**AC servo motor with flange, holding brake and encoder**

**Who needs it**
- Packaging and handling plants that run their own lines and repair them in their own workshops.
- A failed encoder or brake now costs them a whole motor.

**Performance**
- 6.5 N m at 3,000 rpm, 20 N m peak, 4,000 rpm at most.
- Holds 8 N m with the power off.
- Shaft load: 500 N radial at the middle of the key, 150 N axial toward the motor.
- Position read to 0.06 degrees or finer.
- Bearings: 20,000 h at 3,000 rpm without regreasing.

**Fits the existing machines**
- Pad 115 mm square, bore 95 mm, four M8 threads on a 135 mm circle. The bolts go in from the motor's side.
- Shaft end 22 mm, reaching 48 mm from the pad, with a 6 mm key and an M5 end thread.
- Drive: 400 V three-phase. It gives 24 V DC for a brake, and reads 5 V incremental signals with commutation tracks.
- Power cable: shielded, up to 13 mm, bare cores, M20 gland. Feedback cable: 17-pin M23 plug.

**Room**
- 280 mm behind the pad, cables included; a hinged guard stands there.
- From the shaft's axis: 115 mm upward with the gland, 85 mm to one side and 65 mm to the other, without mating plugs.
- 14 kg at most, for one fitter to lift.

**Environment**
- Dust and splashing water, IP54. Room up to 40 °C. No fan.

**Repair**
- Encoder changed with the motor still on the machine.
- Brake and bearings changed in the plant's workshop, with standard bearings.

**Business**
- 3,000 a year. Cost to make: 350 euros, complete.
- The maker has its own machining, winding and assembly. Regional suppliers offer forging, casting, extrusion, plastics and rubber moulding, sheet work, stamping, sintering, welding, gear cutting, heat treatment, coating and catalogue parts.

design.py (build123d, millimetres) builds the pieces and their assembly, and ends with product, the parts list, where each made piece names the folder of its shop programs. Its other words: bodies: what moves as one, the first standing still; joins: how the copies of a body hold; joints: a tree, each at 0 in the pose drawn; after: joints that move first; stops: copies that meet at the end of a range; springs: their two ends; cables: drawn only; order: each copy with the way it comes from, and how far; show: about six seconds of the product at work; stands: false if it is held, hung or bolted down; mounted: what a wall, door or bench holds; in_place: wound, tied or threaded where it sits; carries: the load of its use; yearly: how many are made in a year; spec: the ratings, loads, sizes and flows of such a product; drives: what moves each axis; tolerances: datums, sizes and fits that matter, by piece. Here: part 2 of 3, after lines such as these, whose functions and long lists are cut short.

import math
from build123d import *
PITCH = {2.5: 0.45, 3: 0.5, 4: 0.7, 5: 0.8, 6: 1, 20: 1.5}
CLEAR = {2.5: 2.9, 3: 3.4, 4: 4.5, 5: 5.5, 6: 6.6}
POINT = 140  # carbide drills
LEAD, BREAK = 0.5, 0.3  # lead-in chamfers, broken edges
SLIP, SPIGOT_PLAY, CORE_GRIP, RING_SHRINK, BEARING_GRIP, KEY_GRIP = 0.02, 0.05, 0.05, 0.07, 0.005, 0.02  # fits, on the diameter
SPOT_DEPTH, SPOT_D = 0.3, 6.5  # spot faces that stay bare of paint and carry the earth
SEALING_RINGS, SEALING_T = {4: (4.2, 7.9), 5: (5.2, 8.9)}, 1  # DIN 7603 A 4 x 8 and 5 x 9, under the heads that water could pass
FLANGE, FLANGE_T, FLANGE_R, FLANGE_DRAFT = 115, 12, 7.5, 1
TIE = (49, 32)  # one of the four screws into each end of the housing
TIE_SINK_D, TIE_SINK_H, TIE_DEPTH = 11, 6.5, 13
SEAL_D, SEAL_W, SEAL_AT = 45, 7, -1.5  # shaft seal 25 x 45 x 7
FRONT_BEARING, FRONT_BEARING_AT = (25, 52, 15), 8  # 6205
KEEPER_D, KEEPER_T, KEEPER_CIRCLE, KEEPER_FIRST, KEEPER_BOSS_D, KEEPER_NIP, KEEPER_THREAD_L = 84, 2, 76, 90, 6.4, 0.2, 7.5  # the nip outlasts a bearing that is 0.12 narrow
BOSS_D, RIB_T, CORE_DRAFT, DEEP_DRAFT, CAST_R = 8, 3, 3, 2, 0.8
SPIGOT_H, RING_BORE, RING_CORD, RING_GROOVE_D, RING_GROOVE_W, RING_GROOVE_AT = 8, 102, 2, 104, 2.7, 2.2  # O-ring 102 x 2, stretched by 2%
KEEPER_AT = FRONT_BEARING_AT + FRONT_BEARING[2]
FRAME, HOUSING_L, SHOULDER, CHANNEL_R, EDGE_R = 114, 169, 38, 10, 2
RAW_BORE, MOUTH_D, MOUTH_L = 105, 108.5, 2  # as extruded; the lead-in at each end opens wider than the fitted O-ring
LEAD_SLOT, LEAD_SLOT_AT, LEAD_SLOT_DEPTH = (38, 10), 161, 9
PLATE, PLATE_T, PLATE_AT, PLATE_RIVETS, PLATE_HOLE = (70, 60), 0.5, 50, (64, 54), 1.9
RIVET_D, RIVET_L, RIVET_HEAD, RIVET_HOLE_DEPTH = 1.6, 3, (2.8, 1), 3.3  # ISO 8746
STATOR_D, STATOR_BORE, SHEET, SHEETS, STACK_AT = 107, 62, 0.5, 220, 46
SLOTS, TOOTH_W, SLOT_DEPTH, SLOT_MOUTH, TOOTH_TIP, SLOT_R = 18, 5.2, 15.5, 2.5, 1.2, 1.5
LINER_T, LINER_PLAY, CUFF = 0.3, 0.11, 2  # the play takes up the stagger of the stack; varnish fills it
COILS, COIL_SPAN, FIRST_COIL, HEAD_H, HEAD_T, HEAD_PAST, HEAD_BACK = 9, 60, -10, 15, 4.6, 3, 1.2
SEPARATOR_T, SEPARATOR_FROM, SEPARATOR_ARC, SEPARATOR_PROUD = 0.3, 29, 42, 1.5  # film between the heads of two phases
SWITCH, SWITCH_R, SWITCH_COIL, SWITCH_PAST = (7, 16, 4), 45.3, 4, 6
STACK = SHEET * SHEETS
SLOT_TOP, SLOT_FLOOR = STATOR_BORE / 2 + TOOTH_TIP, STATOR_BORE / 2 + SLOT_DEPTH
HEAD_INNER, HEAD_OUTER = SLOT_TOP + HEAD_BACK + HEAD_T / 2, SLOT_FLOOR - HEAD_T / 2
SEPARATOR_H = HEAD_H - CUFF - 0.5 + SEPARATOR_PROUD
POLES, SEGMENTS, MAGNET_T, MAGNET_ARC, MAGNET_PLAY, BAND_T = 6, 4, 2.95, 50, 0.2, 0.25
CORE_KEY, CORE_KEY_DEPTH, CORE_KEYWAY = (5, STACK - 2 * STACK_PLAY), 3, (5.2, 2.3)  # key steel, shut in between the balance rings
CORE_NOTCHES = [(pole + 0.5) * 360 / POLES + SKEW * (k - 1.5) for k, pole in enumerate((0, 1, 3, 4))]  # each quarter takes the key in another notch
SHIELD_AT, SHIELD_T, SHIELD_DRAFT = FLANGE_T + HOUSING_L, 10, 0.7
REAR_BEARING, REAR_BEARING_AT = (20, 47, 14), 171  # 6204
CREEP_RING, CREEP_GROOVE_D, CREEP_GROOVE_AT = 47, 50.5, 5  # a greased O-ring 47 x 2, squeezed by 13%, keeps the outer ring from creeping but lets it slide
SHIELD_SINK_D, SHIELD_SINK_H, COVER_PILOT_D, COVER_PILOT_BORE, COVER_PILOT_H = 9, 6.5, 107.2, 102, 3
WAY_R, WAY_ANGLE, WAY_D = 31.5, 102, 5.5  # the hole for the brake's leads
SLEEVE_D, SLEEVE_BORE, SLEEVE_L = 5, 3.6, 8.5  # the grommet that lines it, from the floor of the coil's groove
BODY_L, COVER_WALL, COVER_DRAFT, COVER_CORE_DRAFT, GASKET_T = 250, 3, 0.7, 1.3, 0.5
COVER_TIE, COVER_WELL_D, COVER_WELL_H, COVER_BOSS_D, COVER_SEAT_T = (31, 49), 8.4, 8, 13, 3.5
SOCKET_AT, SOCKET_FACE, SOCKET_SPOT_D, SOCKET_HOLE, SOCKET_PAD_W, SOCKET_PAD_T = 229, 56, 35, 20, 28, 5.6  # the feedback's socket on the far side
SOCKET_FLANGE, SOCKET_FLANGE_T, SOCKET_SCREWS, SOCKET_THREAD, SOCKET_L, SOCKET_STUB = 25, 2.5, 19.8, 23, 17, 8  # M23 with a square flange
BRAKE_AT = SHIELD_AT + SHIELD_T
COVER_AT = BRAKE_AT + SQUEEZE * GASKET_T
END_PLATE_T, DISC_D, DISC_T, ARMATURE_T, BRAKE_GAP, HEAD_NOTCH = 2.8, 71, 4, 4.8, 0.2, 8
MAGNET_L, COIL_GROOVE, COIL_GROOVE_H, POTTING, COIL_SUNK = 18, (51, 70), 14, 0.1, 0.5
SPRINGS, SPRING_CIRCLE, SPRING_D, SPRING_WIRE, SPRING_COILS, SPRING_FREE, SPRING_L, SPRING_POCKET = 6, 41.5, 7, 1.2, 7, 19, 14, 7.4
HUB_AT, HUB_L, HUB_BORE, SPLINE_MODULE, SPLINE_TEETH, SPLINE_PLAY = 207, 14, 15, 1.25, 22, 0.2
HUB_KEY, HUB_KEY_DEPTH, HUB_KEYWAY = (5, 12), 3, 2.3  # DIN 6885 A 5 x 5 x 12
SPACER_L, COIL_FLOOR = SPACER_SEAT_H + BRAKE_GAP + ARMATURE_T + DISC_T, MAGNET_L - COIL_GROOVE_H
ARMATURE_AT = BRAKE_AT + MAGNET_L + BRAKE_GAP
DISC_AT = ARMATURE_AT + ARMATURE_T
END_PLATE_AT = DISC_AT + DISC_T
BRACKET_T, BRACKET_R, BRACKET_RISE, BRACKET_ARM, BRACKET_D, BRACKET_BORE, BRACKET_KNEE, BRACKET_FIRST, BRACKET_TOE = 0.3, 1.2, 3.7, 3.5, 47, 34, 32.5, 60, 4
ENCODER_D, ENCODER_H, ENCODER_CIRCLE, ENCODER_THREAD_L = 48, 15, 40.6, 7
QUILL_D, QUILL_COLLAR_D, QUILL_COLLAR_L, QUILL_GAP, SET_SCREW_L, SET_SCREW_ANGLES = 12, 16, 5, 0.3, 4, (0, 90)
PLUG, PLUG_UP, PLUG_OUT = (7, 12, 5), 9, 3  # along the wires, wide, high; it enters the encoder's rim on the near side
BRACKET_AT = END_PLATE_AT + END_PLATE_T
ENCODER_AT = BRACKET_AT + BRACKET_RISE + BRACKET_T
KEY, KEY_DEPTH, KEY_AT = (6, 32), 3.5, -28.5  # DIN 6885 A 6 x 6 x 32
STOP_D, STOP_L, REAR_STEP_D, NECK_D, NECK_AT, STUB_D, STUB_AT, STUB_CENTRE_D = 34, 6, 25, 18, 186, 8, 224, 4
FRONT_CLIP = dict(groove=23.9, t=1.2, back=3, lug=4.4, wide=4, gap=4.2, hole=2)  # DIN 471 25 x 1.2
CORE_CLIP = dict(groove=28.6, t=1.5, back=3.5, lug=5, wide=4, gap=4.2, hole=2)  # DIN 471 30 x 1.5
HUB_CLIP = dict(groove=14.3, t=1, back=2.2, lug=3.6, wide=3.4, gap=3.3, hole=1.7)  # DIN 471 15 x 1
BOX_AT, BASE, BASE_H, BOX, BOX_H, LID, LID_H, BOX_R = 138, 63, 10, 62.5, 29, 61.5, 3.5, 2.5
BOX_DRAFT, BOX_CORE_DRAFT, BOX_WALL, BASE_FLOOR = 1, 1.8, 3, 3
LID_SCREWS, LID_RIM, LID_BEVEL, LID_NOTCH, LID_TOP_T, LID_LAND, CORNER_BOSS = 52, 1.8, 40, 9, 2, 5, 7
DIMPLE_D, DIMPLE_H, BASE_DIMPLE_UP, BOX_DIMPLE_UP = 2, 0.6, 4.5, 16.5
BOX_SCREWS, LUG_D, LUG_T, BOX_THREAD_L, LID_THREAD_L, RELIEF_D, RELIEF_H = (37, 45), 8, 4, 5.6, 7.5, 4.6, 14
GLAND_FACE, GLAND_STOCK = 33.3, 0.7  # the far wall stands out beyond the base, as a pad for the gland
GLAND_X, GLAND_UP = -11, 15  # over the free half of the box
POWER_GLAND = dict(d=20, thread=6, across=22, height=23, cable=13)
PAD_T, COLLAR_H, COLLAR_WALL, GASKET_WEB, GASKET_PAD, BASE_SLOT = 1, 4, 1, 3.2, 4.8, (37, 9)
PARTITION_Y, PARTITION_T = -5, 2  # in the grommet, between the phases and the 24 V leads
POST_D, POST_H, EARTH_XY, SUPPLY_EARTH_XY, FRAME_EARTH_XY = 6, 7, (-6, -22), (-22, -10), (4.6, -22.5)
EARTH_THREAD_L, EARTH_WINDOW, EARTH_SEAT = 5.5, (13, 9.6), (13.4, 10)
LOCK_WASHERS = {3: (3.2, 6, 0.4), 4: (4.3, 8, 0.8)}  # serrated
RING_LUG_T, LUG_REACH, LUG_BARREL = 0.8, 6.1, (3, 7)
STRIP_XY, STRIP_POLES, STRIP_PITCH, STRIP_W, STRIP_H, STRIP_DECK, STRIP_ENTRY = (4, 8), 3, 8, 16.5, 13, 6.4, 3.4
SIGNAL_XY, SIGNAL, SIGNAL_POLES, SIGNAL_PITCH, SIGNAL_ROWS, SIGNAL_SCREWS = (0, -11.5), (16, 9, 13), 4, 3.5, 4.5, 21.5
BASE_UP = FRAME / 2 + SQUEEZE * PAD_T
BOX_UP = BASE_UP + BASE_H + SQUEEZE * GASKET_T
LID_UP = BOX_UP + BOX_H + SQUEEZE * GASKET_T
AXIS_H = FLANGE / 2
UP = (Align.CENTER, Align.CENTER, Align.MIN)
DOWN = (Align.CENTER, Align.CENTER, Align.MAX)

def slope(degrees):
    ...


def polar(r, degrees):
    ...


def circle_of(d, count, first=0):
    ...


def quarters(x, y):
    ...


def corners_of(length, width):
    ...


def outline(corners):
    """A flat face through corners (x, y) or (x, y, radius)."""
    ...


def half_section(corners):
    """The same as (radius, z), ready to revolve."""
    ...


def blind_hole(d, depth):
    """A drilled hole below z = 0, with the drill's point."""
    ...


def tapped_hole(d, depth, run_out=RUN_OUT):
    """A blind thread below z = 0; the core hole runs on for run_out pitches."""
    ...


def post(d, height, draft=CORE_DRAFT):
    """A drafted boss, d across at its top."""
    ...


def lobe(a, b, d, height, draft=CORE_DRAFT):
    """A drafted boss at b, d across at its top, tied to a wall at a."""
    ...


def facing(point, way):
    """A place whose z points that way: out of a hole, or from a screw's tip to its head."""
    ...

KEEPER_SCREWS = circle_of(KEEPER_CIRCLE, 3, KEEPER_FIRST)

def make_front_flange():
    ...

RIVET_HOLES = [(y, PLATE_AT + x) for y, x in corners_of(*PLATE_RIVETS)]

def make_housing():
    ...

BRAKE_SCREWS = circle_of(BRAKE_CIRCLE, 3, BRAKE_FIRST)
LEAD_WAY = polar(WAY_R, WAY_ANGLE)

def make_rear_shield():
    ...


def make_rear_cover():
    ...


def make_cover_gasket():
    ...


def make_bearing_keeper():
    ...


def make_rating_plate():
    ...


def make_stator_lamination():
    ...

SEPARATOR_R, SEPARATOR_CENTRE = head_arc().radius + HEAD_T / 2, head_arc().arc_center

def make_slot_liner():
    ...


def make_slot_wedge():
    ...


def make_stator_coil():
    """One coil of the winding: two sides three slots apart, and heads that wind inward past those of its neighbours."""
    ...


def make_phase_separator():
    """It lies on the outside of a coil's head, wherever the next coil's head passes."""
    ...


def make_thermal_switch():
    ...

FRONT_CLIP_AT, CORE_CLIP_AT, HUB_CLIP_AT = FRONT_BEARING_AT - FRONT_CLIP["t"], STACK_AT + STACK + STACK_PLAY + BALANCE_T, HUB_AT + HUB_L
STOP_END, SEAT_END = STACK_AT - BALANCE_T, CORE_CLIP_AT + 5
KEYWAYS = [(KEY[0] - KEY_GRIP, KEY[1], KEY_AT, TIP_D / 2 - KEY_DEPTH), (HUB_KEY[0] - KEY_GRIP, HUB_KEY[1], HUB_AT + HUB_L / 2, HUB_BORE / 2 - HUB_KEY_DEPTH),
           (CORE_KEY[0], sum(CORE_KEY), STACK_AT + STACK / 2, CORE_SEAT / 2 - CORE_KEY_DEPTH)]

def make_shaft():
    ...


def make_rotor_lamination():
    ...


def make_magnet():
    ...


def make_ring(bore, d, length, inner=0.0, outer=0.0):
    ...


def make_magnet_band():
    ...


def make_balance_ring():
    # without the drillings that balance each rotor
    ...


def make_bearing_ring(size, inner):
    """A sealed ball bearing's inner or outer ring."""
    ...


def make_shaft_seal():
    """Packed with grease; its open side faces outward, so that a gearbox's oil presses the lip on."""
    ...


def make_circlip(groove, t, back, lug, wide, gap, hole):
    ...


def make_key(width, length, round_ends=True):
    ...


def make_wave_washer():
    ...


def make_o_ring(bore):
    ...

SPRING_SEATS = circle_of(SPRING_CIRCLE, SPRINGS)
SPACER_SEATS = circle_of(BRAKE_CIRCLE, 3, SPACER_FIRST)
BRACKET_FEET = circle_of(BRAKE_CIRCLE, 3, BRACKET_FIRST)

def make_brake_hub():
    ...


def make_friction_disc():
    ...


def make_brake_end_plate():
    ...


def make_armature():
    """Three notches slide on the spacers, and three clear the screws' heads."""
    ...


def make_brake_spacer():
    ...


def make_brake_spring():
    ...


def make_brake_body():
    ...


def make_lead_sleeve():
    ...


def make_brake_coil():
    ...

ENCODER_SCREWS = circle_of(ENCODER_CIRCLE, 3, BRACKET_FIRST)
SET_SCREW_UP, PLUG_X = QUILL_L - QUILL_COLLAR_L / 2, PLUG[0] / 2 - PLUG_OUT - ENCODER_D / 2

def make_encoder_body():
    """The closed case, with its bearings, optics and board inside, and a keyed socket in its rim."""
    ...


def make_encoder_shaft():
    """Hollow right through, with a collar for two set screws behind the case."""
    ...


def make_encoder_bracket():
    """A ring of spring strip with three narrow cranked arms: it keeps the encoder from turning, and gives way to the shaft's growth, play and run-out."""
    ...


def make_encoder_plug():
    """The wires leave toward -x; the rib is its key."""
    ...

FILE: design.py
def make_feedback_socket():
    """Its flange lies on z = 0; the cable's coupling nut screws on the barrel."""
    r, top, well = SOCKET_THREAD / 2, SOCKET_FLANGE_T + SOCKET_L, 10
    with BuildPart() as socket:
        with BuildSketch():
            RectangleRounded(SOCKET_FLANGE, SOCKET_FLANGE, (SOCKET_FLANGE - SOCKET_SCREWS) / 2)
            with Locations(*corners_of(SOCKET_SCREWS, SOCKET_SCREWS)):
                Circle(2.7 / 2, mode=Mode.SUBTRACT)
        extrude(amount=SOCKET_FLANGE_T)
        stub = (SOCKET_HOLE - 0.3) / 2
        revolve(half_section([(0, -SOCKET_STUB), (stub - LEAD, -SOCKET_STUB), (stub, LEAD - SOCKET_STUB), (stub, 0), (r - 1, 0), (r - 1, top - well), (r, top - well + 1), (r, top - LEAD), (r - LEAD, top),
                              (r - 2, top), (r - 2, top - well), (0, top - well)]), Axis.Z)
        with Locations((0, 0, top - well)):
            with Locations((0, 0), *circle_of(7, 5, 90), *circle_of(13.5, 11, 270)):
                Cylinder(0.5, well - 3, align=UP)
            with Locations((0, r - 2)):
                Box(2, 2, well - 1, align=UP)  # key
    return socket.part


# ---------------------------------------------------------------- terminal box

LID_HOLES, BOX_FEET = corners_of(LID_SCREWS, LID_SCREWS), corners_of(*BOX_SCREWS)
SLOT_X, EARTH_WINDOW_XY = LEAD_SLOT_AT - BOX_AT, (FRAME_EARTH_XY[0] + (EARTH_WINDOW[0] - EARTH_WINDOW[1]) / 2, FRAME_EARTH_XY[1])
STRIP_HOLES = [(STRIP_XY[0], STRIP_XY[1] + way * STRIP_PITCH * (STRIP_POLES - 2) / 2) for way in (-1, 1)]
SIGNAL_HOLES = [(SIGNAL_XY[0] + way * SIGNAL_SCREWS / 2, SIGNAL_XY[1]) for way in (-1, 1)]
EARTH_BOSSES = [EARTH_XY, SUPPLY_EARTH_XY]
BASE_DIMPLES = [(way * LID_SCREWS / 2, BASE_DIMPLE_UP * slope(BOX_DRAFT) - BASE / 2, BASE_DIMPLE_UP) for way in (-1, 1)]
BOX_DIMPLE = (BOX_DIMPLE_UP * slope(BOX_DRAFT) - BOX / 2, 0, BOX_DIMPLE_UP)  # the centre mark for a spare gland


def dimple():
    with BuildPart() as point:
        add(blind_hole(DIMPLE_D, 1))
    return Pos(0, 0, 1 + DIMPLE_D / 2 / slope(POINT / 2) - DIMPLE_H) * point.part


def base_casting():
    inside = BASE - 2 * BOX_WALL
    with BuildPart() as room:
        with BuildSketch(Plane.XY.offset(BASE_H)):
            RectangleRounded(inside, inside, 2)
        extrude(amount=BASE_FLOOR - BASE_H, taper=CORE_DRAFT)
        fillet(room.edges().group_by(Axis.Z)[0], CAST_R)
        with Locations((0, 0, BASE_FLOOR)):
            for x, y in BOX_FEET:
                add(lobe((x, math.copysign(inside / 2, y)), (x, y), LUG_D, BASE_H - BASE_FLOOR), mode=Mode.SUBTRACT)
            with Locations(*STRIP_HOLES, *SIGNAL_HOLES):
                add(post(POST_D, POST_H - BASE_FLOOR), mode=Mode.SUBTRACT)
            # the earth bosses reach the rim, and are faced with it
            for wall, xy in zip(((EARTH_XY[0], -inside / 2), (-inside / 2, SUPPLY_EARTH_XY[1])), EARTH_BOSSES):
                add(lobe(wall, xy, BOSS_D, BASE_H - BASE_FLOOR), mode=Mode.SUBTRACT)
    with BuildPart() as base:
        with BuildSketch():
            RectangleRounded(BASE, BASE, BOX_R)
        extrude(amount=BASE_H, taper=BOX_DRAFT)
        add(room.part, mode=Mode.SUBTRACT)
        with BuildSketch():
            with Locations((SLOT_X, 0)):
                SlotOverall(*BASE_SLOT, rotation=90)
            with Locations(EARTH_WINDOW_XY):
                SlotOverall(*EARTH_WINDOW)
        extrude(amount=BASE_FLOOR + CAST_R, taper=-CORE_DRAFT, mode=Mode.SUBTRACT)
    return base.part


def make_box_base():
    with BuildPart() as base:
        add(base_casting())
        for spots, d in ((BOX_FEET, CLEAR[3]), (STRIP_HOLES + SIGNAL_HOLES, 2.5), (EARTH_BOSSES, 4)):
            with Locations(*spots):
                Cylinder(d / 2, BASE_H, align=UP, mode=Mode.SUBTRACT)
        with Locations(*[facing(spot, (0, -1, 0)) for spot in BASE_DIMPLES]):
            add(dimple(), mode=Mode.SUBTRACT)
    return base.part


def box_casting():
    near, wide = LID / 2 - BOX_WALL, BOX / 2 + GLAND_FACE + GLAND_STOCK
    with BuildPart() as room:
        extrude(Pos(0, 0, BOX_H) * outline([(x, y, 2) for x, y in corners_of(2 * near, 2 * near)]), -BOX_H, taper=BOX_CORE_DRAFT)
        with Locations(*LID_HOLES):
            add(post(CORNER_BOSS, BOX_H, BOX_CORE_DRAFT), mode=Mode.SUBTRACT)
        for x, y in BOX_FEET:
            add(lobe((x, math.copysign(near, y)), (x, y), LUG_D, LUG_T), mode=Mode.SUBTRACT)
    with BuildPart() as box:
        with BuildSketch():
            with Locations((0, (wide - BOX) / 2)):
                RectangleRounded(BOX, wide, BOX_R)
        extrude(amount=BOX_H, taper=BOX_DRAFT)
        add(room.part, mode=Mode.SUBTRACT)
        with Locations(*LID_HOLES):  # the corner bosses are cored from below
            Cone(RELIEF_D / 2, RELIEF_D / 2 - RELIEF_H * slope(DEEP_DRAFT), RELIEF_H, align=UP, mode=Mode.SUBTRACT)
    return box.part


def make_terminal_box():
    with BuildPart() as box:
        add(box_casting())
        split(bisect_by=Plane.XZ.offset(-GLAND_FACE), keep=Keep.TOP)  # the gland's face is milled square
        with Locations(*[(x, y, LUG_T) for x, y in BOX_FEET]):
            Cylinder(CLEAR[3] / 2, LUG_T, align=DOWN, mode=Mode.SUBTRACT)
            Cylinder(SPOT_D / 2, SPOT_DEPTH, align=DOWN, mode=Mode.SUBTRACT)
        with Locations(*[(x, y, BOX_H) for x, y in LID_HOLES]):
            add(tapped_hole(3, LID_THREAD_L), mode=Mode.SUBTRACT)
        with Locations(facing((GLAND_X, GLAND_FACE, GLAND_UP), (0, 1, 0))):
            Cylinder(POWER_GLAND["d"] / 2, 3 * BOX_WALL, align=DOWN, mode=Mode.SUBTRACT)
        with Locations(facing(BOX_DIMPLE, (-1, 0, 0))):
            add(dimple(), mode=Mode.SUBTRACT)
    return box.part


def lid_casting():
    inside = LID - 2 * LID_LAND
    with BuildPart() as lid:
        with BuildSketch():
            RectangleRounded(LID, LID, BOX_R)
        extrude(amount=LID_RIM)
        with BuildSketch(Plane.XY.offset(LID_RIM)):
            RectangleRounded(LID, LID, BOX_R)
        extrude(amount=LID_H - LID_RIM, taper=LID_BEVEL)
        # a notch in each corner sinks the screw's head
        with BuildSketch(Plane.XY.offset(LID_RIM)):
            with Locations(*corners_of(LID, LID)):
                RectangleRounded(2 * LID_NOTCH, 2 * LID_NOTCH, LID_NOTCH / 2)
        extrude(amount=LID_H, taper=-2 * CORE_DRAFT, mode=Mode.SUBTRACT)
        with BuildSketch():
            Rectangle(inside, inside)
            with Locations(*corners_of(LID, LID)):
                RectangleRounded(2 * (LID_NOTCH + LID_TOP_T), 2 * (LID_NOTCH + LID_TOP_T), LID_NOTCH / 2 + LID_TOP_T, mode=Mode.SUBTRACT)
        extrude(amount=LID_H - LID_TOP_T, taper=2 * CORE_DRAFT, mode=Mode.SUBTRACT)
    return lid.part


def make_box_lid():
    with BuildPart() as lid:
        add(lid_casting())
        with Locations(*[(x, y, LID_RIM) for x, y in LID_HOLES]):
            Cylinder(CLEAR[3] / 2, LID_RIM, align=DOWN, mode=Mode.SUBTRACT)
            Cylinder(SPOT_D / 2, SPOT_DEPTH, align=DOWN, mode=Mode.SUBTRACT)
    return lid.part


def gasket_window():
    """The opening in a box gasket, with a pad in each corner for both screws."""
    edge, x, y = LID / 2 - GASKET_WEB, BOX_SCREWS[0] / 2 - GASKET_PAD, BOX_SCREWS[1] / 2 - GASKET_PAD
    quarter = [(edge, y, 1), (x, y, 3), (x, edge, 1)]
    half = quarter + [(-a, b, r) for a, b, r in reversed(quarter)]
    return half + [(-a, -b, r) for a, b, r in half]


def make_box_gasket():
    window = outline(gasket_window())
    with BuildPart() as gasket:
        with BuildSketch():
            RectangleRounded(LID, LID, BOX_R)
            add(window, mode=Mode.SUBTRACT)
            with Locations(*LID_HOLES, *BOX_FEET):
                Circle(CLEAR[3] / 2, mode=Mode.SUBTRACT)
        extrude(amount=GASKET_T)
    return gasket.part


def make_lead_grommet():
    """The seal under the box's base: a frame narrow enough for four screws to squeeze, with a collar that lines the leads' way through base and housing."""
    window = outline(gasket_window())
    with BuildPart() as grommet:
        with BuildSketch():
            RectangleRounded(BOX, BOX, BOX_R)
            add(window, mode=Mode.SUBTRACT)
            with Locations((SLOT_X + COLLAR_WALL, 0)):
                RectangleRounded(BASE_SLOT[1] + 4 * COLLAR_WALL, BOX_SCREWS[1], 1)
            with Locations(*BOX_FEET):
                Circle(CLEAR[3] / 2, mode=Mode.SUBTRACT)
        extrude(amount=PAD_T)
        for inset, mode in ((0, Mode.ADD), (COLLAR_WALL, Mode.SUBTRACT)):
            with BuildSketch(Plane.XY.offset(-LEAD_SLOT_DEPTH)):
                with Locations((SLOT_X, 0)):
                    SlotOverall(*(size - 2 * inset for size in BASE_SLOT), rotation=90)
                if inset:
                    with Locations((SLOT_X, PARTITION_Y)):
                        Rectangle(BASE_SLOT[1], PARTITION_T, mode=Mode.SUBTRACT)
            extrude(amount=LEAD_SLOT_DEPTH + PAD_T + COLLAR_H, mode=mode)
        with Locations((0, 0, PAD_T - BASE_UP)):  # it ends flush with the housing's bore
            Cylinder(RAW_BORE / 2, BOX, rotation=(0, 90, 0), mode=Mode.SUBTRACT)
    return grommet.part


def make_terminal_strip():
    """Its poles lie along y; the motor's leads enter from the rear, the supply's from the front."""
    with BuildPart() as strip:
        Box(STRIP_W / 3, STRIP_PITCH * STRIP_POLES - 3, 2.5, align=UP)
        with GridLocations(1, STRIP_PITCH, 1, STRIP_POLES):
            Box(STRIP_W, STRIP_PITCH - 1, STRIP_DECK, align=UP)
            with GridLocations(STRIP_W / 2, 1, 2, 1):
                Cylinder(3, STRIP_H, align=UP)
                with Locations((0, 0, STRIP_H)):
                    Cylinder(2.2, 2, align=DOWN, mode=Mode.SUBTRACT)
            with Locations(*[facing((way * STRIP_W / 2, 0, STRIP_ENTRY), (way, 0, 0)) for way in (-1, 1)]):
                Cylinder(1.6, 3, align=DOWN, mode=Mode.SUBTRACT)
        with GridLocations(1, STRIP_PITCH, 1, STRIP_POLES - 1):
            Cylinder(2.7 / 2, STRIP_H, align=UP, mode=Mode.SUBTRACT)
    return strip.part


def make_signal_terminal():
    """Its poles lie along x, each with two spring clamps: one for the motor's lead, one for the cable's core."""
    with BuildPart() as block:
        Box(*SIGNAL, align=UP)
        with BuildSketch():
            SlotCenterToCenter(SIGNAL_SCREWS, POST_D - 1)
            with GridLocations(SIGNAL_SCREWS, 1, 2, 1):
                Circle(2.7 / 2, mode=Mode.SUBTRACT)
        extrude(amount=STRIP_DECK)
        with Locations((0, 0, SIGNAL[2])):
            with GridLocations(SIGNAL_PITCH, SIGNAL_ROWS, SIGNAL_POLES, 2):
                Cylinder(1.3, 4, align=DOWN, mode=Mode.SUBTRACT)
    return block.part


def make_gland(d, thread, across, height, cable):
    """As it is shipped: a blanking plug shuts its sealing ring."""
    neck, nut = 0.24 * height, 0.64 * height
    with BuildPart() as gland:
        revolve(half_section([(cable / 2, -thread), (d / 2 - LEAD, -thread), (d / 2, LEAD - thread), (d / 2, 0), (0.43 * across, 0), (0.43 * across, nut), (0.48 * across, nut), (0.48 * across, height, 0.15 * across), (cable / 2, height)]), Axis.Z)
        for start, end in ((0, neck), (neck + 1, nut)):
            with BuildSketch(Plane.XY.offset(start)):
                RegularPolygon(across / 2, 6, major_radius=False, rotation=30)
                Circle(cable / 2, mode=Mode.SUBTRACT)
            extrude(amount=end - start)
        with Locations((0, 0, nut)):
            Cylinder(cable / 2, height - nut - 1, align=UP)
    return gland.part


# ---------------------------------------------------------------- screws

# thread: head diameter, head height, key
HEADS = {"cap": {2.5: (4.5, 2.5, 2), 4: (7, 4, 3), 5: (8.5, 5, 4), 6: (10, 6, 5)}, "button": {3: (5.7, 1.65, 2)},
         "pan": {2.5: (5, 2.1, 2.6), 3: (5.6, 2.4, 3), 4: (8, 3.1, 4.2)}}


def make_screw(kind, d, length):
    across, high, key = HEADS[kind][d]
    rim = {"cap": 0.1 * d, "pan": 0.55 * high, "button": 0.85 * high}[kind]
    with BuildPart() as screw:
        revolve(half_section([(0, -length), (0.38 * d, -length), (d / 2, 0.12 * d - length), (d / 2, 0), (across / 2, 0), (across / 2, high, rim), (0, high)]), Axis.Z)
        with BuildSketch(Plane.XY.offset(high)):
            if kind == "pan":
                Rectangle(key, key / 4)
                Rectangle(key / 4, key)
            else:
                RegularPolygon(key / 2, 6, major_radius=False)
        extrude(amount=-0.55 * high, mode=Mode.SUBTRACT)
    return screw.part


def make_set_screw(d, length):
    with BuildPart() as screw:
        revolve(half_section([(0, -length), (0.38 * d, -length), (d / 2, 0.12 * d - length), (d / 2, 0), (0, 0)]), Axis.Z)
        with BuildSketch():
            RegularPolygon(d / 4, 6, major_radius=False)
        extrude(amount=-0.6 * d, mode=Mode.SUBTRACT)
    return screw.part


def make_sealing_ring(d):
    return make_ring(*SEALING_RINGS[d], SEALING_T)


def make_rivet():
    with BuildPart() as rivet:
        revolve(half_section([(0, -RIVET_L), (0.38 * RIVET_D, -RIVET_L), (RIVET_D / 2, LEAD - RIVET_L), (RIVET_D / 2, 0), (RIVET_HEAD[0] / 2, 0), (RIVET_HEAD[0] / 2, RIVET_HEAD[1], 0.9), (0, RIVET_HEAD[1])]), Axis.Z)
    return rivet.part


def make_lock_washer(d):
    # pressed flat, without its teeth
    return make_ring(*LOCK_WASHERS[d])


def make_ring_lug():
    """Its barrel stands upright."""
    with BuildPart() as lug:
        with BuildSketch():
            Circle(4)
            Rectangle(LUG_REACH, LUG_BARREL[0] - 0.4, align=(Align.MIN, Align.CENTER))
            Circle(4.3 / 2, mode=Mode.SUBTRACT)
        extrude(amount=RING_LUG_T)
        with Locations((LUG_REACH, 0)):
            Cylinder(LUG_BARREL[0] / 2, LUG_BARREL[1], align=UP)
    return lug.part


# ---------------------------------------------------------------- assembly


def at(station, xy=(0, 0), turn=0):
    """A place on or beside the motor's axis."""
    return Location(Plane((0, 0, AXIS_H), x_dir=(0, 1, 0), z_dir=(1, 0, 0))) * Location((*xy, station), (0, 0, turn))


def on_box(level, xy=(0, 0)):
    return Location((BOX_AT + xy[0], xy[1], AXIS_H + level))


FLIP = Rot(180, 0, 0)
STACK_END, HEAD_END = STACK_AT + STACK, STACK_AT + STACK + HEAD_H
SLOT_ANGLES = [FIRST_COIL + 360 * k / SLOTS for k in range(SLOTS)]
COIL_ANGLES = SLOT_ANGLES[::2]
CORE_TURNS = [90 - a for a in CORE_NOTCHES]  # the key is on top
MAGNET_PLACES = [(STACK_AT + k * STACK / SEGMENTS + MAGNET_PLAY / 2, turn + 360 * pole / POLES) for k, turn in enumerate(CORE_TURNS) for pole in range(POLES)]
SEPARATOR_PLACES = [(station, a) for station in (STACK_AT - HEAD_H - SEPARATOR_PROUD, HEAD_END + SEPARATOR_PROUD - SEPARATOR_H) for a in COIL_ANGLES]
SWITCH_ANGLE = COIL_ANGLES[SWITCH_COIL] + SWITCH_PAST
POST_UP = BASE_UP + POST_H

if __name__ == "__main__":
    stator_lamination, rotor_lamination, liner, wedge, coil, magnet = make_stator_lamination(), make_rotor_lamination(), make_slot_liner(), make_slot_wedge(), make_stator_coil(), make_magnet()
    balance_ring, o_ring, spacer, spring, box_gasket, rivet = make_balance_ring(), make_o_ring(RING_GROOVE_D), make_brake_spacer(), make_brake_spring(), make_box_gasket(), make_rivet()
    separator, set_screw, small_washer = make_phase_separator(), make_set_screw(3, SET_SCREW_L), make_lock_washer(3)
    flange_screw, shield_screw, cover_screw = make_screw("cap", 6, 16), make_screw("cap", 5, 16), make_screw("cap", 4, 60)
    brake_screw, plate_screw, socket_screw = make_screw("cap", 4, 25), make_screw("cap", 4, 20), make_screw("cap", 2.5, 8)
    button_screw, bracket_screw, encoder_screw = make_screw("button", 3, 8), make_screw("pan", 3, 6), make_screw("pan", 2.5, 6)
    box_screw, terminal_screw = make_screw("pan", 3, 20), make_screw("cap", 2.5, 12)
    earth_lug, earth_washer, earth_screw = make_ring_lug(), make_lock_washer(4), make_screw("pan", 4, 6)
    shield_ring, cover_ring = make_sealing_ring(5), make_sealing_ring(4)
    earth_studs = [on_box(BASE_UP + BASE_H, EARTH_XY) * Rot(0, 0, 180), on_box(FRAME / 2 - SPOT_DEPTH, FRAME_EARTH_XY)]
    earth_seats = [*[stud * Pos(0, 0, RING_LUG_T) for stud in earth_studs], on_box(BASE_UP + BASE_H, SUPPLY_EARTH_XY)]
    box_seats = [*[on_box(BOX_UP + LUG_T - SPOT_DEPTH, xy) for xy in BOX_FEET], *[on_box(LID_UP + LID_RIM - SPOT_DEPTH, xy) for xy in LID_HOLES]]
    on_small_washer, on_earth_washer = (Pos(0, 0, LOCK_WASHERS[d][2]) for d in (3, 4))
    socket_seat = at(SOCKET_AT, (SOCKET_FACE, 0)) * Rot(0, 90, 0)
    ring_middle = RING_GROOVE_AT + RING_GROOVE_W / 2
    assembly = Compound(children=[
        at(FLANGE_T) * make_housing(),  # Housing-1
        at(0) * make_front_flange(),  # Front flange-1
        at(SHIELD_AT) * make_rear_shield(),  # Rear shield-1
        at(COVER_AT) * make_rear_cover(),  # Rear cover-1
        at(BRAKE_AT) * make_cover_gasket(),  # Cover gasket-1
        *[at(station) * o_ring for station in (FLANGE_T + ring_middle, SHIELD_AT - ring_middle)],  # O-ring
        *[at(TIE_SINK_H, xy) * FLIP * flange_screw for xy in quarters(*TIE)],  # Flange screw with thread lock
        *[at(BRAKE_AT - SHIELD_SINK_H, xy) * shield_ring for xy in quarters(*TIE)],  # Shield sealing ring
        *[at(BRAKE_AT - SHIELD_SINK_H + SEALING_T, xy) * shield_screw for xy in quarters(*TIE)],  # Shield screw with thread lock
        *[at(BODY_L - COVER_WELL_H, xy) * cover_ring for xy in quarters(*COVER_TIE)],  # Cover sealing ring
        *[at(BODY_L - COVER_WELL_H + SEALING_T, xy) * cover_screw for xy in quarters(*COVER_TIE)],  # Cover screw with thread lock
        socket_seat * make_feedback_socket(),  # Feedback socket-1
        *[socket_seat * Pos(x, y, SOCKET_FLANGE_T) * socket_screw for x, y in corners_of(SOCKET_SCREWS, SOCKET_SCREWS)],  # Socket screw with thread lock
        Location((PLATE_AT, 0, AXIS_H + FRAME / 2), (0, 0, 90)) * make_rating_plate(),  # Rating plate-1
        *[Location((x, y, AXIS_H + FRAME / 2 + PLATE_T)) * rivet for y, x in RIVET_HOLES],  # Plate rivet
        *[at(STACK_AT + k * SHEET, turn=FIRST_COIL) * stator_lamination for k in range(SHEETS)],  # Stator lamination
        *[at(STACK_AT - CUFF, turn=a) * liner for a in SLOT_ANGLES],  # Slot liner
        *[at(STACK_AT - CUFF, turn=a) * wedge for a in SLOT_ANGLES],  # Slot wedge
        *[at(STACK_AT + STACK / 2, turn=a) * coil for a in COIL_ANGLES],  # Stator coil
        *[at(station, turn=a) * Location(SEPARATOR_CENTRE, (0, 0, SEPARATOR_FROM)) * separator for station, a in SEPARATOR_PLACES],  # Phase separator
        at(HEAD_END, polar(SWITCH_R, SWITCH_ANGLE), SWITCH_ANGLE) * make_thermal_switch(),  # Thermal switch-1
        at(0) * make_shaft(),  # Shaft-1
        Location((KEY_AT, 0, AXIS_H + KEYWAYS[0][3])) * make_key(*KEY),  # Shaft key-1
        Location((KEYWAYS[2][2], 0, AXIS_H + KEYWAYS[2][3])) * make_key(*CORE_KEY, round_ends=False),  # Core key-1
        *[at(STACK_AT + k * SHEET, turn=CORE_TURNS[k * SEGMENTS // SHEETS]) * rotor_lamination for k in range(SHEETS)],  # Rotor lamination
        *[at(station, turn=a) * magnet for station, a in MAGNET_PLACES],  # Magnet
        at(STACK_AT) * make_magnet_band(),  # Rotor band-1
        *[at(station) * balance_ring for station in (STOP_END, STACK_END)],  # Balance ring
        at(CORE_CLIP_AT) * make_circlip(**CORE_CLIP),  # Core circlip-1
        at(SEAL_AT + SEAL_W) * FLIP * make_shaft_seal(),  # Shaft seal-1
        at(FRONT_CLIP_AT) * make_circlip(**FRONT_CLIP),  # Bearing circlip-1
        at(FRONT_BEARING_AT) * make_bearing_ring(FRONT_BEARING, True),  # Front bearing inner ring-1
        at(FRONT_BEARING_AT) * make_bearing_ring(FRONT_BEARING, False),  # Front bearing outer ring-1
        at(KEEPER_AT) * make_bearing_keeper(),  # Bearing keeper-1
        *[at(KEEPER_AT + KEEPER_T, xy) * button_screw for xy in KEEPER_SCREWS],  # Keeper screw with thread lock
        at(REAR_BEARING_AT) * make_bearing_ring(REAR_BEARING, True),  # Rear bearing inner ring-1
        at(REAR_BEARING_AT) * make_bearing_ring(REAR_BEARING, False),  # Rear bearing outer ring-1
        at(REAR_BEARING_AT + REAR_BEARING[2]) * make_wave_washer(),  # Wave washer-1
        at(REAR_BEARING_AT + CREEP_GROOVE_AT + RING_GROOVE_W / 2) * make_o_ring(CREEP_RING),  # Bearing O-ring-1
        Location((KEYWAYS[1][2], 0, AXIS_H + KEYWAYS[1][3])) * make_key(*HUB_KEY),  # Hub key-1
        at(HUB_AT, turn=90) * make_brake_hub(),  # Brake hub-1
        at(HUB_CLIP_AT) * make_circlip(**HUB_CLIP),  # Hub circlip-1
        at(BRAKE_AT) * make_brake_body(),  # Brake body-1
        at(BRAKE_AT + COIL_FLOOR) * make_brake_coil(),  # Brake coil-1
        at(BRAKE_AT + COIL_FLOOR - SLEEVE_L, LEAD_WAY) * make_lead_sleeve(),  # Brake lead grommet-1
        *[at(ARMATURE_AT - SPRING_L, xy) * spring for xy in SPRING_SEATS],  # Brake spring
        *[at(END_PLATE_AT - SPACER_L, xy) * spacer for xy in SPACER_SEATS],  # Brake spacer
        at(ARMATURE_AT) * make_armature(),  # Brake armature-1
        at(DISC_AT, turn=90) * make_friction_disc(),  # Friction disc-1
        at(END_PLATE_AT) * make_brake_end_plate(),  # Brake end plate-1
        *[at(BRACKET_AT, xy) * plate_screw for xy in SPACER_SEATS],  # End plate screw with thread lock
        *[at(BRAKE_AT + MAGNET_L, xy) * brake_screw for xy in BRAKE_SCREWS],  # Brake screw with thread lock
        at(BRACKET_AT) * make_encoder_bracket(),  # Encoder bracket-1
        *[at(BRACKET_AT + BRACKET_T, xy) * bracket_screw for xy in BRACKET_FEET],  # Bracket screw with thread lock
        *[at(ENCODER_AT - BRACKET_T, xy) * FLIP * encoder_screw for xy in ENCODER_SCREWS],  # Encoder screw with thread lock
        at(ENCODER_AT) * make_encoder_body(),  # Encoder body-1
        at(ENCODER_AT) * make_encoder_shaft(),  # Encoder shaft-1
        *[at(ENCODER_AT + SET_SCREW_UP, polar((STUB_D - SLIP) / 2 + SET_SCREW_L, a), a) * Rot(0, 90, 0) * set_screw for a in SET_SCREW_ANGLES],  # Encoder set screw with thread lock
        at(ENCODER_AT + PLUG_UP, (PLUG_X, 0)) * make_encoder_plug(),  # Encoder plug-1
        on_box(BASE_UP - PAD_T) * make_lead_grommet(),  # Lead grommet-1
        on_box(BASE_UP) * make_box_base(),  # Box base-1
        on_box(BOX_UP) * make_terminal_box(),  # Terminal box-1
        on_box(LID_UP) * make_box_lid(),  # Box lid-1
        *[on_box(level - GASKET_T) * box_gasket for level in (BOX_UP, LID_UP)],  # Box gasket
        *[seat * small_washer for seat in box_seats],  # Box lock washer
        *[seat * on_small_washer * box_screw for seat in box_seats[:4]],  # Box screw with thread lock
        *[seat * on_small_washer * button_screw for seat in box_seats[4:]],  # Lid screw with locking patch
        on_box(POST_UP, STRIP_XY) * make_terminal_strip(),  # Terminal strip-1
        on_box(POST_UP, SIGNAL_XY) * make_signal_terminal(),  # Signal terminal-1
        *[on_box(POST_UP + STRIP_DECK, xy) * terminal_screw for xy in STRIP_HOLES + SIGNAL_HOLES],  # Terminal screw with thread lock
        *[stud * earth_lug for stud in earth_studs],  # Earth lug
        *[seat * earth_washer for seat in earth_seats],  # Earth lock washer

        *[seat * on_earth_washer * earth_screw for seat in earth_seats[:2]],  # Earth screw
        earth_seats[2] * on_earth_washer * make_screw("pan", 4, 10),  # Earth terminal screw-1
        on_box(BOX_UP + GLAND_UP, (GLAND_X, GLAND_FACE)) * Rot(-90, 0, 0) * make_gland(**POWER_GLAND),  # Power gland-1
    ])


# ---------------------------------------------------------------- wiring

REAR, FRONT, ABOVE, BELOW, FAR, NEAR = [1, 0, 0], [-1, 0, 0], [0, 0, 1], [0, 0, -1], [0, 1, 0], [0, -1, 0]
LEAD_R, BEND, LINK_D = 47.7, 7, 1.8  # the phase leads are laced to the rear coil heads, the sleeved links to the front ones
SLEEVED_D, SLEEVED_R, SLEEVED_BEND = 1.6, 48.5, 5  # each 24 V lead is PTFE wire in a glass-silicone sleeve of 4 kV: double insulation from the winding
FEEDBACK_D, FEEDBACK_BEND, FEEDBACK_LOOP = 5, 15, 25  # seven twisted pairs in a sleeve, with a loop that lets the cover come off


def spot(station, y, level, way):
    return ["frame", [station, y, AXIS_H + level], way]


def round_axis(station, r, angle, turning=1):
    return spot(station, *polar(r, angle), [0, *polar(1, angle + 90 * turning)])


def up_the_slot(station, y, r, bend, turning):
    """From round the coil heads into the housing's slot."""
    leaves = math.degrees(math.acos((y + turning * bend) / (r + bend)))
    return [round_axis(station, r, leaves, turning), spot(station, y, polar(r + bend, leaves)[1], ABOVE)]


def into_signal(station, y, pole):
    """Up through the grommet, and in an arch down into the motor's row of the signal terminal; pole 0 is the rearmost."""
    top, bend = POST_UP + SIGNAL[2], SLEEVED_BEND
    level, x, row = top + 2 * pole, BOX_AT + SIGNAL_XY[0] + SIGNAL_PITCH * ((SIGNAL_POLES - 1) / 2 - pole), SIGNAL_XY[1] - SIGNAL_ROWS / 2
    return [spot(station, y, level, ABOVE), spot(station - bend, y, level + bend, FRONT), spot(x + bend, row, level + bend, FRONT), spot(x, row, level, BELOW), spot(x, row, top - 3, BELOW)]


def phase_lead(coil, station):
    """Round the heads, up through the grommet and forward into the terminal strip."""
    start, y, level = COIL_ANGLES[coil] - HEAD_PAST, STRIP_XY[1] + STRIP_PITCH * (1 - coil), POST_UP + STRIP_ENTRY
    laced = [round_axis(station, LEAD_R, start + 25 * (k + 1)) for k in range(2 - coil)]
    return [round_axis(station, SLOT_FLOOR, start), *laced, *up_the_slot(station, y, LEAD_R, BEND, 1),
            spot(station, y, level - BEND, ABOVE), spot(station - BEND, y, level, FRONT), spot(BOX_AT + STRIP_XY[0] + STRIP_W / 2 - 2, y, level, FRONT)]


def earth_lead():
    """An arch from the lug on the housing to the lug in the box's base."""
    (a, y0), (b, y1) = FRAME_EARTH_XY, EARTH_XY
    a, b, level = BOX_AT + a + LUG_REACH, BOX_AT + b - LUG_REACH, BASE_UP + BASE_H + LUG_BARREL[1]
    return [spot(a, y0, FRAME / 2 - SPOT_DEPTH + LUG_BARREL[1], ABOVE), spot(a, y0, level, ABOVE), spot((a + b) / 2, y1, level + (a - b) / 2, FRONT), spot(b, y1, level, BELOW)]


def coil_link(a, b, r):
    """Along the front heads and over the separators, from the inner end of one coil to the next coil's start, or to the star point."""
    station = STACK_AT - HEAD_H - LINK_D / 2
    return [round_axis(station - SEPARATOR_PROUD * (0 < k < 4), HEAD_INNER + (r - HEAD_INNER) * k / 4, a + (b - a) * k / 4) for k in range(5)]


def brake_lead(side, pole):
    """Through the shield, outward along its front, and forward over the coil heads."""
    bend, rise, out = SLEEVED_BEND, LEAD_SLOT_AT + 1.5, [0, *polar(1, WAY_ANGLE)]
    sleeve_end = BRAKE_AT + COIL_FLOOR - SLEEVE_L
    beside = lambda r: tuple(Vector(polar(r, WAY_ANGLE)) + Vector(polar(side, WAY_ANGLE + 90)))[:2]
    y, level = beside(SLEEVED_R)
    return [*[spot(station, *beside(WAY_R), FRONT) for station in (BRAKE_AT + COIL_FLOOR, sleeve_end)], *[spot(sleeve_end - bend, *beside(r), out) for r in (WAY_R + bend, SLEEVED_R - bend)],
            spot(sleeve_end - 2 * bend, y, level, FRONT), spot(rise + bend, y, level, FRONT), spot(rise, y, level + bend, ABOVE), *into_signal(rise, y, pole)]


def switch_lead(pole):
    """Outward from the switch's end, then forward and round over the heads."""
    station, rise, y = HEAD_END + SWITCH[2] / 2 + (pole - 0.5) * SLEEVED_D, LEAD_SLOT_AT + (pole - 1) * (SLEEVED_D + 0.2), SIGNAL_XY[1] - SIGNAL_ROWS / 2
    start = SWITCH_ANGLE - math.degrees(SWITCH[1] / 2 / SWITCH_R)
    return [round_axis(station, SWITCH_R + 2, start, -1), round_axis(station, SLEEVED_R, start - 7, -1), *up_the_slot(rise, y, SLEEVED_R, SLEEVED_BEND, -1), *into_signal(rise, y, pole)]


def encoder_cable():
    """From the encoder's plug, under the encoder, into the back of the socket."""
    start, end, bend, loop = PLUG_X - PLUG[0] / 2, SOCKET_FACE - SOCKET_STUB, FEEDBACK_BEND, FEEDBACK_LOOP
    station = ENCODER_AT + PLUG_UP
    return [spot(station, start, 0, NEAR), spot(station, start - bend, -bend, BELOW), spot(station, start - bend + loop, -bend - loop, FAR),
            spot(SOCKET_AT, end - bend - loop, -bend - loop, FAR), spot(SOCKET_AT, end - bend, -bend, ABOVE), spot(SOCKET_AT, end, 0, FAR)]


# ---------------------------------------------------------------- product


def copies(name, count):
    return [f"{name}-{k + 1}" for k in range(count)]


def put(names, way, travel):
    return {"put": [names] if isinstance(names, str) else names, "from": way, "travel": travel}


def made(folder, material, finish, **more):
    return {"folder": folder, "material": material, "finish": finish, **more}


def bought(name, material, finish, grams, **more):
    return {"bought": name, "material": material, "finish": finish, "grams": grams, **more}


def fit(d, z, size):
    return {"at": [d / 2, 0, z], "size": size}


def face_at(r, z, within):
    return {"at": [r, 0, z], "place": within}


def thread(d, start, end, male=False):
    return {"male": male, "d": d, "pitch": PITCH[d], "from": list(start), "to": list(end)}


BLACK = "#1c1b20 paint"
STATOR, CORE = copies("Stator lamination", SHEETS), copies("Rotor lamination", SHEETS)
LINERS, WEDGES, WINDING, MAGNETS = copies("Slot liner", SLOTS), copies("Slot wedge", SLOTS), copies("Stator coil", COILS), copies("Magnet", POLES * SEGMENTS)
FRONT_RINGS, REAR_RINGS = (["Front bearing inner ring-1", "Front bearing outer ring-1"], ["Rear bearing inner ring-1", "Rear bearing outer ring-1"])
SEPARATORS, PACK_SHEETS = copies("Phase separator", 2 * COILS), SHEETS // SEGMENTS
PACKS = [CORE[k * PACK_SHEETS:(k + 1) * PACK_SHEETS] for k in range(SEGMENTS)]
SET_SCREWS, BOX_WASHERS = copies("Encoder set screw with thread lock", 2), copies("Box lock washer", 8)
ENCODER = "enclosed hollow-shaft commutation encoder 48 x 20, bore 8, 2000 lines, 6 poles, RS-422, 5 V 0.2 A, dust-proof, for air to 120 C"

product = {
    "name": "AC servo motor with flange, brake and encoder",
    "yearly": 3000,
    "pieces": {
        "Housing": made("housing", "aluminium 6061-T6", BLACK),
        "Front flange": made("front_flange", "aluminium A380", "aluminium"),
        "Rear shield": made("rear_shield", "aluminium A380", BLACK),
        "Rear cover": made("rear_cover", "aluminium A380", BLACK),
        "Cover gasket": made("cover_gasket", "rubber HNBR", "black rubber"),
        "Rating plate": made("rating_plate", "aluminium 5052-H32", "#2b2830 paint"),
        "Bearing keeper": made("bearing_keeper", "structural steel S355", "zinc steel"),
        "Stator lamination": made("stator_lamination", "electrical steel M400-50A", "grey steel"),
        "Slot liner": made("slot_liner", "PET", "#e9e2c8 plastic"),  # liners and separators are polyester film faced with fleece, class F
        "Slot wedge": made("slot_wedge", "PET", "#e9e2c8 plastic"),
        "Phase separator": made("phase_separator", "PET", "#e9e2c8 plastic"),
        "Shaft": made("shaft", "steel C45", "bright steel"),
        "Rotor lamination": made("rotor_lamination", "electrical steel M400-50A", "grey steel"),
        "Balance ring": made("balance_ring", "aluminium 6061-T6", "aluminium"),
        "Brake hub": made("brake_hub", "steel C45", "blackened steel"),
        "Brake end plate": made("brake_end_plate", "mild steel S235", "bright steel"),
        "Friction disc": made("friction_disc", "bakelite", "#4a3a2c plastic"),  # a fibre-filled phenolic lining compound with a static friction of 0.4 or more on steel
        "Brake armature": made("brake_armature", "mild steel S235", "bright steel"),
        "Brake spacer": made("brake_spacer", "stainless steel 303", "stainless steel"),
        "Brake spring": made("brake_spring", "spring steel", "bright steel"),
        "Brake body": made("brake_body", "cold-heading steel C10C", "zinc steel"),
        "Encoder bracket": made("encoder_bracket", "stainless spring steel 301", "stainless steel", flexible=True),
        "Lead grommet": made("lead_grommet", "rubber HNBR", "black rubber"),
        "Box base": made("box_base", "aluminium A380", BLACK),
        "Terminal box": made("terminal_box", "aluminium A380", BLACK),
        "Box lid": made("box_lid", "aluminium A380", BLACK),
        "Box gasket": made("box_gasket", "rubber HNBR", "black rubber"),
        "Stator coil": bought("enamelled copper wire 1.12 mm, class F, 400 V, 37 turns", "copper", "copper", 118),
        "Thermal switch": bought("thermal switch, normally closed, opens at 140 C, 24 V, in a double sleeve with reinforced insulation for 400 V windings, 4 kV", "steel in a film cap", "white plastic", 1.5),
        "Magnet": bought("neodymium arc magnet N38SH, 54.6 x 60.5 x 27.3, 50 degrees", "neodymium", "nickel", 15.2),
        "Rotor band": bought("glass banding tape with resin, 0.25 mm", "glass fibre", "#c9b46a plastic", 10),
        # both bearings are ordered as 2RZ/C3: sealed, with the larger clearance, and filled for life with a polyurea grease for 160 C
        "Front bearing inner ring": {"bought": "BEARING 6205"},
        "Front bearing outer ring": {"bought": "BEARING 6205"},
        "Rear bearing inner ring": {"bought": "BEARING 6204"},
        "Rear bearing outer ring": {"bought": "BEARING 6204"},
        "Shaft seal": bought("rotary shaft seal 25 x 45 x 7, type A, FKM", "rubber FKM", "#5a3a2a rubber", 15),
        "O-ring": {"bought": f"ORING {RING_BORE}x{RING_CORD}", "material": "rubber FKM"},
        "Bearing O-ring": {"bought": f"ORING {CREEP_RING}x{RING_CORD}", "material": "rubber FKM"},
        "Wave washer": bought("wave spring washer for bearing 6204, 46.6 x 39.2 x 0.7, 4 high when free, 150 N at 2.2", "spring steel", "bright steel", 2.7, flexible=True),
        "Bearing circlip": bought("shaft circlip DIN 471 25 x 1.2, groove 23.9 x 1.3", "spring steel", "blackened spring steel", 1.8, flexible=True),
        "Core circlip": bought("shaft circlip DIN 471 30 x 1.5, groove 28.6 x 1.6", "spring steel", "blackened spring steel", 3.2, flexible=True),
        "Hub circlip": bought("shaft circlip DIN 471 15 x 1, groove 14.3 x 1.1", "spring steel", "blackened spring steel", 0.7, flexible=True),
        "Shaft key": bought("parallel key DIN6885 A 6 x 6 x 32, steel C45", "steel C45", "bright steel", 8.7),
        "Core key": bought("key steel DIN 6880 5 x 5, cut to 109.4", "steel C45", "bright steel", 21.4),
        "Hub key": bought("parallel key DIN6885 A 5 x 5 x 12, steel C45", "steel C45", "bright steel", 2.1),
        "Brake coil": bought("potted ring coil 24 V 24 W with suppressor varistor, for a holding brake of 8 N m", "copper", "copper", 110),
        "Brake lead grommet": bought("silicone sleeve grommet 5 x 3.6 x 8.5", "silicone", "#b5482f rubber", 0.1),
        "Encoder body": bought(ENCODER, "aluminium", "black anodised aluminium", 65, threads=[thread(2.5, (*xy, 0), (*xy, ENCODER_THREAD_L)) for xy in ENCODER_SCREWS]),
        "Encoder shaft": bought(ENCODER, "stainless steel", "stainless steel", 13, threads=[thread(3, *[(*polar(d / 2, a), SET_SCREW_UP) for d in (QUILL_COLLAR_D, STUB_D)]) for a in SET_SCREW_ANGLES]),
        "Encoder plug": bought("keyed crimp plug for the encoder, 2 x 8 ways at 1.25 mm, 50 V 1 A, to 125 C", "PA9T", "white plastic", 0.6),
        "Feedback socket": bought("M23 signal receptacle with square flange and seal, 17 pins, keyed, shielded, 60 V 3.6 A, IP67, to 125 C", "zinc", "nickel-plated", 38),
        "Terminal strip": bought("motor terminal block with screw clamps, 3 ways at 8 mm, 2.5 mm2, 450 V, 24 A", "PA6", "white plastic", 7),
        "Signal terminal": bought("feed-through spring terminal block, 4 poles at 3.5 mm with two clamps each, 1 mm2, 400 V, 10 A, with flanges", "PA6", "#3f8f4f plastic", 4),
        "Power gland": bought("EMC cable gland M20 x 1.5, 22 across flats, with O-ring, shield contact and blanking plug, for cables to 13 mm", "brass", "nickel-plated", 36,
                              threads=[thread(POWER_GLAND["d"], (0, 0, 0), (0, 0, -POWER_GLAND["thread"]), male=True)]),
        "Plate rivet": bought("grooved pin 1.6 x 3, round head, steel, ISO 8746", "mild steel", "zinc steel", 0.08),
        "Shield sealing ring": bought("flat sealing ring DIN 7603 5 x 9 x 1, aluminium, for M5", "aluminium", "aluminium", 0.11),
        "Cover sealing ring": bought("flat sealing ring DIN 7603 4 x 8 x 1, aluminium, for M4", "aluminium", "aluminium", 0.09),
        "Flange screw with thread lock": {"bought": "ISO4762 M6x16", "finish": "blackened steel"},
        "Shield screw with thread lock": {"bought": "ISO4762 M5x16"},
        "Cover screw with thread lock": {"bought": "ISO4762 M4x60", "finish": "blackened steel"},
        "Brake screw with thread lock": {"bought": "ISO4762 M4x25"},
        "End plate screw with thread lock": {"bought": "ISO4762 M4x20"},
        "Encoder set screw with thread lock": {"bought": "ISO4026 M3x4"},
        "Socket screw with thread lock": {"bought": "ISO4762 M2.5x8", "finish": "zinc steel"},
        "Keeper screw with thread lock": {"bought": "ISO7380 M3x8"},  # low heads, 4.3 clear of the coil heads
        "Bracket screw with thread lock": {"bought": "ISO7045 M3x6"},
        "Encoder screw with thread lock": {"bought": "ISO7045 M2.5x6"},
        "Box screw with thread lock": {"bought": "ISO7045 M3x20"},
        "Lid screw with locking patch": {"bought": "ISO7380 M3x8", "finish": "zinc steel"},
        "Terminal screw with thread lock": {"bought": "ISO4762 M2.5x12"},
        "Earth screw": {"bought": "ISO7045 M4x6"},
        "Earth terminal screw": {"bought": "ISO7045 M4x10"},
        "Box lock washer": bought("serrated lock washer M3, 3.2 x 6", "spring steel", "zinc steel", 0.06),
        "Earth lock washer": bought("serrated lock washer M4, 4.3 x 8", "spring steel", "zinc steel", 0.2),
        "Earth lug": bought("ring lug M4 for 1.5 mm2, angled, tinned", "copper", "nickel", 0.6),
    },
    # the friction disc turns with the rotor, and also floats 0.1 along its spline when the brake opens
    "bodies": {
        "frame": ["Housing-1"],
        "rotor": ["Shaft-1", "Shaft key-1", "Core key-1", *CORE, *MAGNETS, "Rotor band-1", *copies("Balance ring", 2), "Core circlip-1", "Bearing circlip-1", FRONT_RINGS[0], REAR_RINGS[0], "Hub key-1", "Brake hub-1", "Hub circlip-1",
                  "Friction disc-1", "Encoder shaft-1", *SET_SCREWS],
        "armature": ["Brake armature-1"],
    },
    "joins": [
        *[[a, b, "weld"] for a, b in zip(STATOR, STATOR[1:])],  # six laser seams along the stack
        *[[sheet, "Housing-1", "press"] for sheet in STATOR],  # shrunk into the housing at 170 C
        *[[liner, STATOR[0], "glue"] for liner in LINERS],  # the impregnating varnish bonds each liner to every sheet
        *[[coil, pieces[(2 * k + side) % SLOTS], "glue"] for k, coil in enumerate(WINDING) for side in (0, 3) for pieces in (LINERS, WEDGES)],
        *[[separator, WINDING[k % COILS], "glue"] for k, separator in enumerate(SEPARATORS)],  # laced in and varnished
        ["Thermal switch-1", WINDING[SWITCH_COIL], "glue"],  # laced on and varnished
        *[[a, b, "weld"] for pack in PACKS for a, b in zip(pack, pack[1:])],  # laser seams along the ribs make four packs, each shrunk on in one stroke
        *[[piece, "Shaft-1", "press"] for piece in (*CORE, *copies("Balance ring", 2), FRONT_RINGS[0], REAR_RINGS[0], "Shaft key-1", "Hub key-1")],
        *[[magnet, PACKS[k // POLES][PACK_SHEETS // 2], "glue"] for k, magnet in enumerate(MAGNETS)],  # each is bonded to all the sheets under it
        *[["Rotor band-1", magnet, "glue"] for magnet in MAGNETS],
        ["Shaft seal-1", "Front flange-1", "press"],  # its rubber case is oversize, and drawn as squeezed
        ["Bearing O-ring-1", REAR_RINGS[1], "press"],  # it only brakes the outer ring, which slides through it as the housing grows
        ["Brake coil-1", "Brake body-1", "glue"],  # potted
        ["Brake lead grommet-1", "Brake body-1", "press"],  # the sleeve is oversize, and drawn as squeezed
        ["Encoder plug-1", "Encoder body-1", "press"],  # its contacts and friction lock hold it
        *[[rivet, "Housing-1", "press"] for rivet in copies("Plate rivet", 4)],
    ],
    "joints": [
        {"name": "shaft", "type": "hinge", "on": "frame", "moves": "rotor", "at": [0, 0, AXIS_H], "axis": REAR, "after": {"brake": BRAKE_GAP}},
        {"name": "brake", "type": "slide", "on": "frame", "moves": "armature", "at": [ARMATURE_AT, 0, AXIS_H], "axis": FRONT, "range": [0, BRAKE_GAP]},
    ],
    "stops": [{"joint": "brake", "at": 0, "between": ["Brake armature-1", "Friction disc-1"]}, {"joint": "brake", "at": BRAKE_GAP, "between": ["Brake armature-1", "Brake body-1"]}],
    "springs": [{"copy": f"Brake spring-{k + 1}", "from": ["frame", [ARMATURE_AT - SPRING_L, y, AXIS_H + z]], "to": ["armature", [ARMATURE_AT, y, AXIS_H + z]]} for k, (y, z) in enumerate(SPRING_SEATS)],
    "drives": [
        {"joint": "shaft", "by": [WINDING[0], "Rotor band-1"], "rated": 6.5, "peak": 20, "speed": 24000, "brake": True},
    ],
    # Supply, all from the drive in its cabinet, which has the fuses and limits the current. One shielded servo cable, 4 x 1.5 + 2 x 2 x 0.75 mm2, comes through the gland:
    #   phases U, V, W: 400 V, 4.6 A rated, 14 A peak; terminal strip poles 1 to 3, leads of 1.5 mm2 to coils 1 to 3, star point on the front heads
    #   thermal switch: 24 V, 10 mA, the drive's isolated fault input; signal terminal 1 and 2
    #   brake: 24 V DC, 1 A, from the drive's brake relay, which the stop button drops with the torque; signal terminal 3 and 4, two leads to the coil
    #   earth: the terminal screw in the box's base takes the cable's lug alone; a lead of 1.5 mm2 bonds base and housing; box and lid are bonded by their screws,
    #     through serrated washers; all these seats, and those of the cover's screws and the socket, are machined and masked from the paint
    # The feedback cable plugs into the socket on the cover, and meets neither the winding nor the box:
    #   encoder: 5 V, 0.2 A, and the RS-422 pairs A, B, Z, U, V, W to the drive's feedback input; socket pins 1 to 14 to the encoder's plug, the shield on the shell
    "cables": [
        *[{"d": 2.2, "finish": f"{colour} plastic", "through": phase_lead(k, LEAD_SLOT_AT + shift)} for k, (colour, shift) in enumerate((("red", 0), ("white", 2.2), ("black", -2.2)))],
        {"d": 2.2, "finish": "green and yellow plastic", "through": earth_lead()},
        *[{"d": LINK_D, "finish": "#e9e2c8 plastic", "through": coil_link(a + COIL_SPAN, a + 2 * COIL_SPAN, HEAD_OUTER)} for a in COIL_ANGLES[:-3]],
        *[{"d": LINK_D, "finish": "#e9e2c8 plastic", "through": coil_link(a + COIL_SPAN, b + COIL_SPAN, HEAD_INNER)} for a, b in zip(COIL_ANGLES[-3:], COIL_ANGLES[-2:])],
        *[{"d": SLEEVED_D, "finish": "white plastic", "through": switch_lead(pole)} for pole in (0, 1)],
        {"d": SLEEVED_D, "finish": "yellow plastic", "through": brake_lead(0.9, 2)},
        {"d": SLEEVED_D, "finish": "blue plastic", "through": brake_lead(-0.9, 3)},
        {"d": FEEDBACK_D, "finish": "grey plastic", "through": encoder_cable()},
    ],
    "order": [
        {"group": "stator", "steps": [
            {"put": STATOR[:1]}, *[put(sheet, REAR, 5) for sheet in STATOR[1:]],
            put(LINERS, REAR, STACK + 10), put(WEDGES, REAR, STACK + 10),
            *[{"put": [coil], "in_place": "wound"} for coil in WINDING],  # wound on a former, and drawn into the slots in one stroke with their wedges
            put(SEPARATORS[:COILS], FRONT, 20), put(SEPARATORS[COILS:], REAR, 20), put("Thermal switch-1", REAR, 10)]},
        *[{"group": f"pack {k + 1}", "steps": [{"put": pack[:1]}, *[put(sheet, REAR, 5) for sheet in pack[1:]]]} for k, pack in enumerate(PACKS)],
        {"group": "flange", "steps": [{"put": ["Front flange-1"]}, put("Shaft seal-1", REAR, 30), put("O-ring-1", REAR, 15)]},
        {"group": "rotor", "steps": [
            {"put": ["Shaft-1"]}, put("Balance ring-1", REAR, 210), put("Core key-1", ABOVE, 10), *[put(f"@pack {k + 1}", REAR, 205 - k * STACK / SEGMENTS) for k in range(SEGMENTS)],
            put("Balance ring-2", REAR, 95), put("Core circlip-1", REAR, 90), *[put(magnet, [0, *polar(1, a)], 10) for magnet, (_, a) in zip(MAGNETS, MAGNET_PLACES)], {"put": ["Rotor band-1"], "in_place": "wound"},
            put(REAR_RINGS, REAR, 80), put("Hub key-1", ABOVE, 10), put("Bearing keeper-1", FRONT, 80), put(FRONT_RINGS, FRONT, 80), put("Bearing circlip-1", FRONT, 60),
            put("@flange", FRONT, 80), put(copies("Keeper screw with thread lock", 3), REAR, 12)]},
        # the brake is stacked with its pole face up, closed on a mandrel that centres the disc, and tested by itself
        {"group": "brake", "steps": [
            {"put": ["Brake body-1"]}, put("Brake lead grommet-1", FRONT, 12), put("Brake coil-1", REAR, 20), put(copies("Brake spring", SPRINGS), REAR, 20), put(copies("Brake spacer", 3), REAR, 10),
            put("Brake armature-1", REAR, 15), put("Friction disc-1", REAR, 10), put("Brake end plate-1", REAR, 10), put(copies("End plate screw with thread lock", 3), REAR, 25)]},
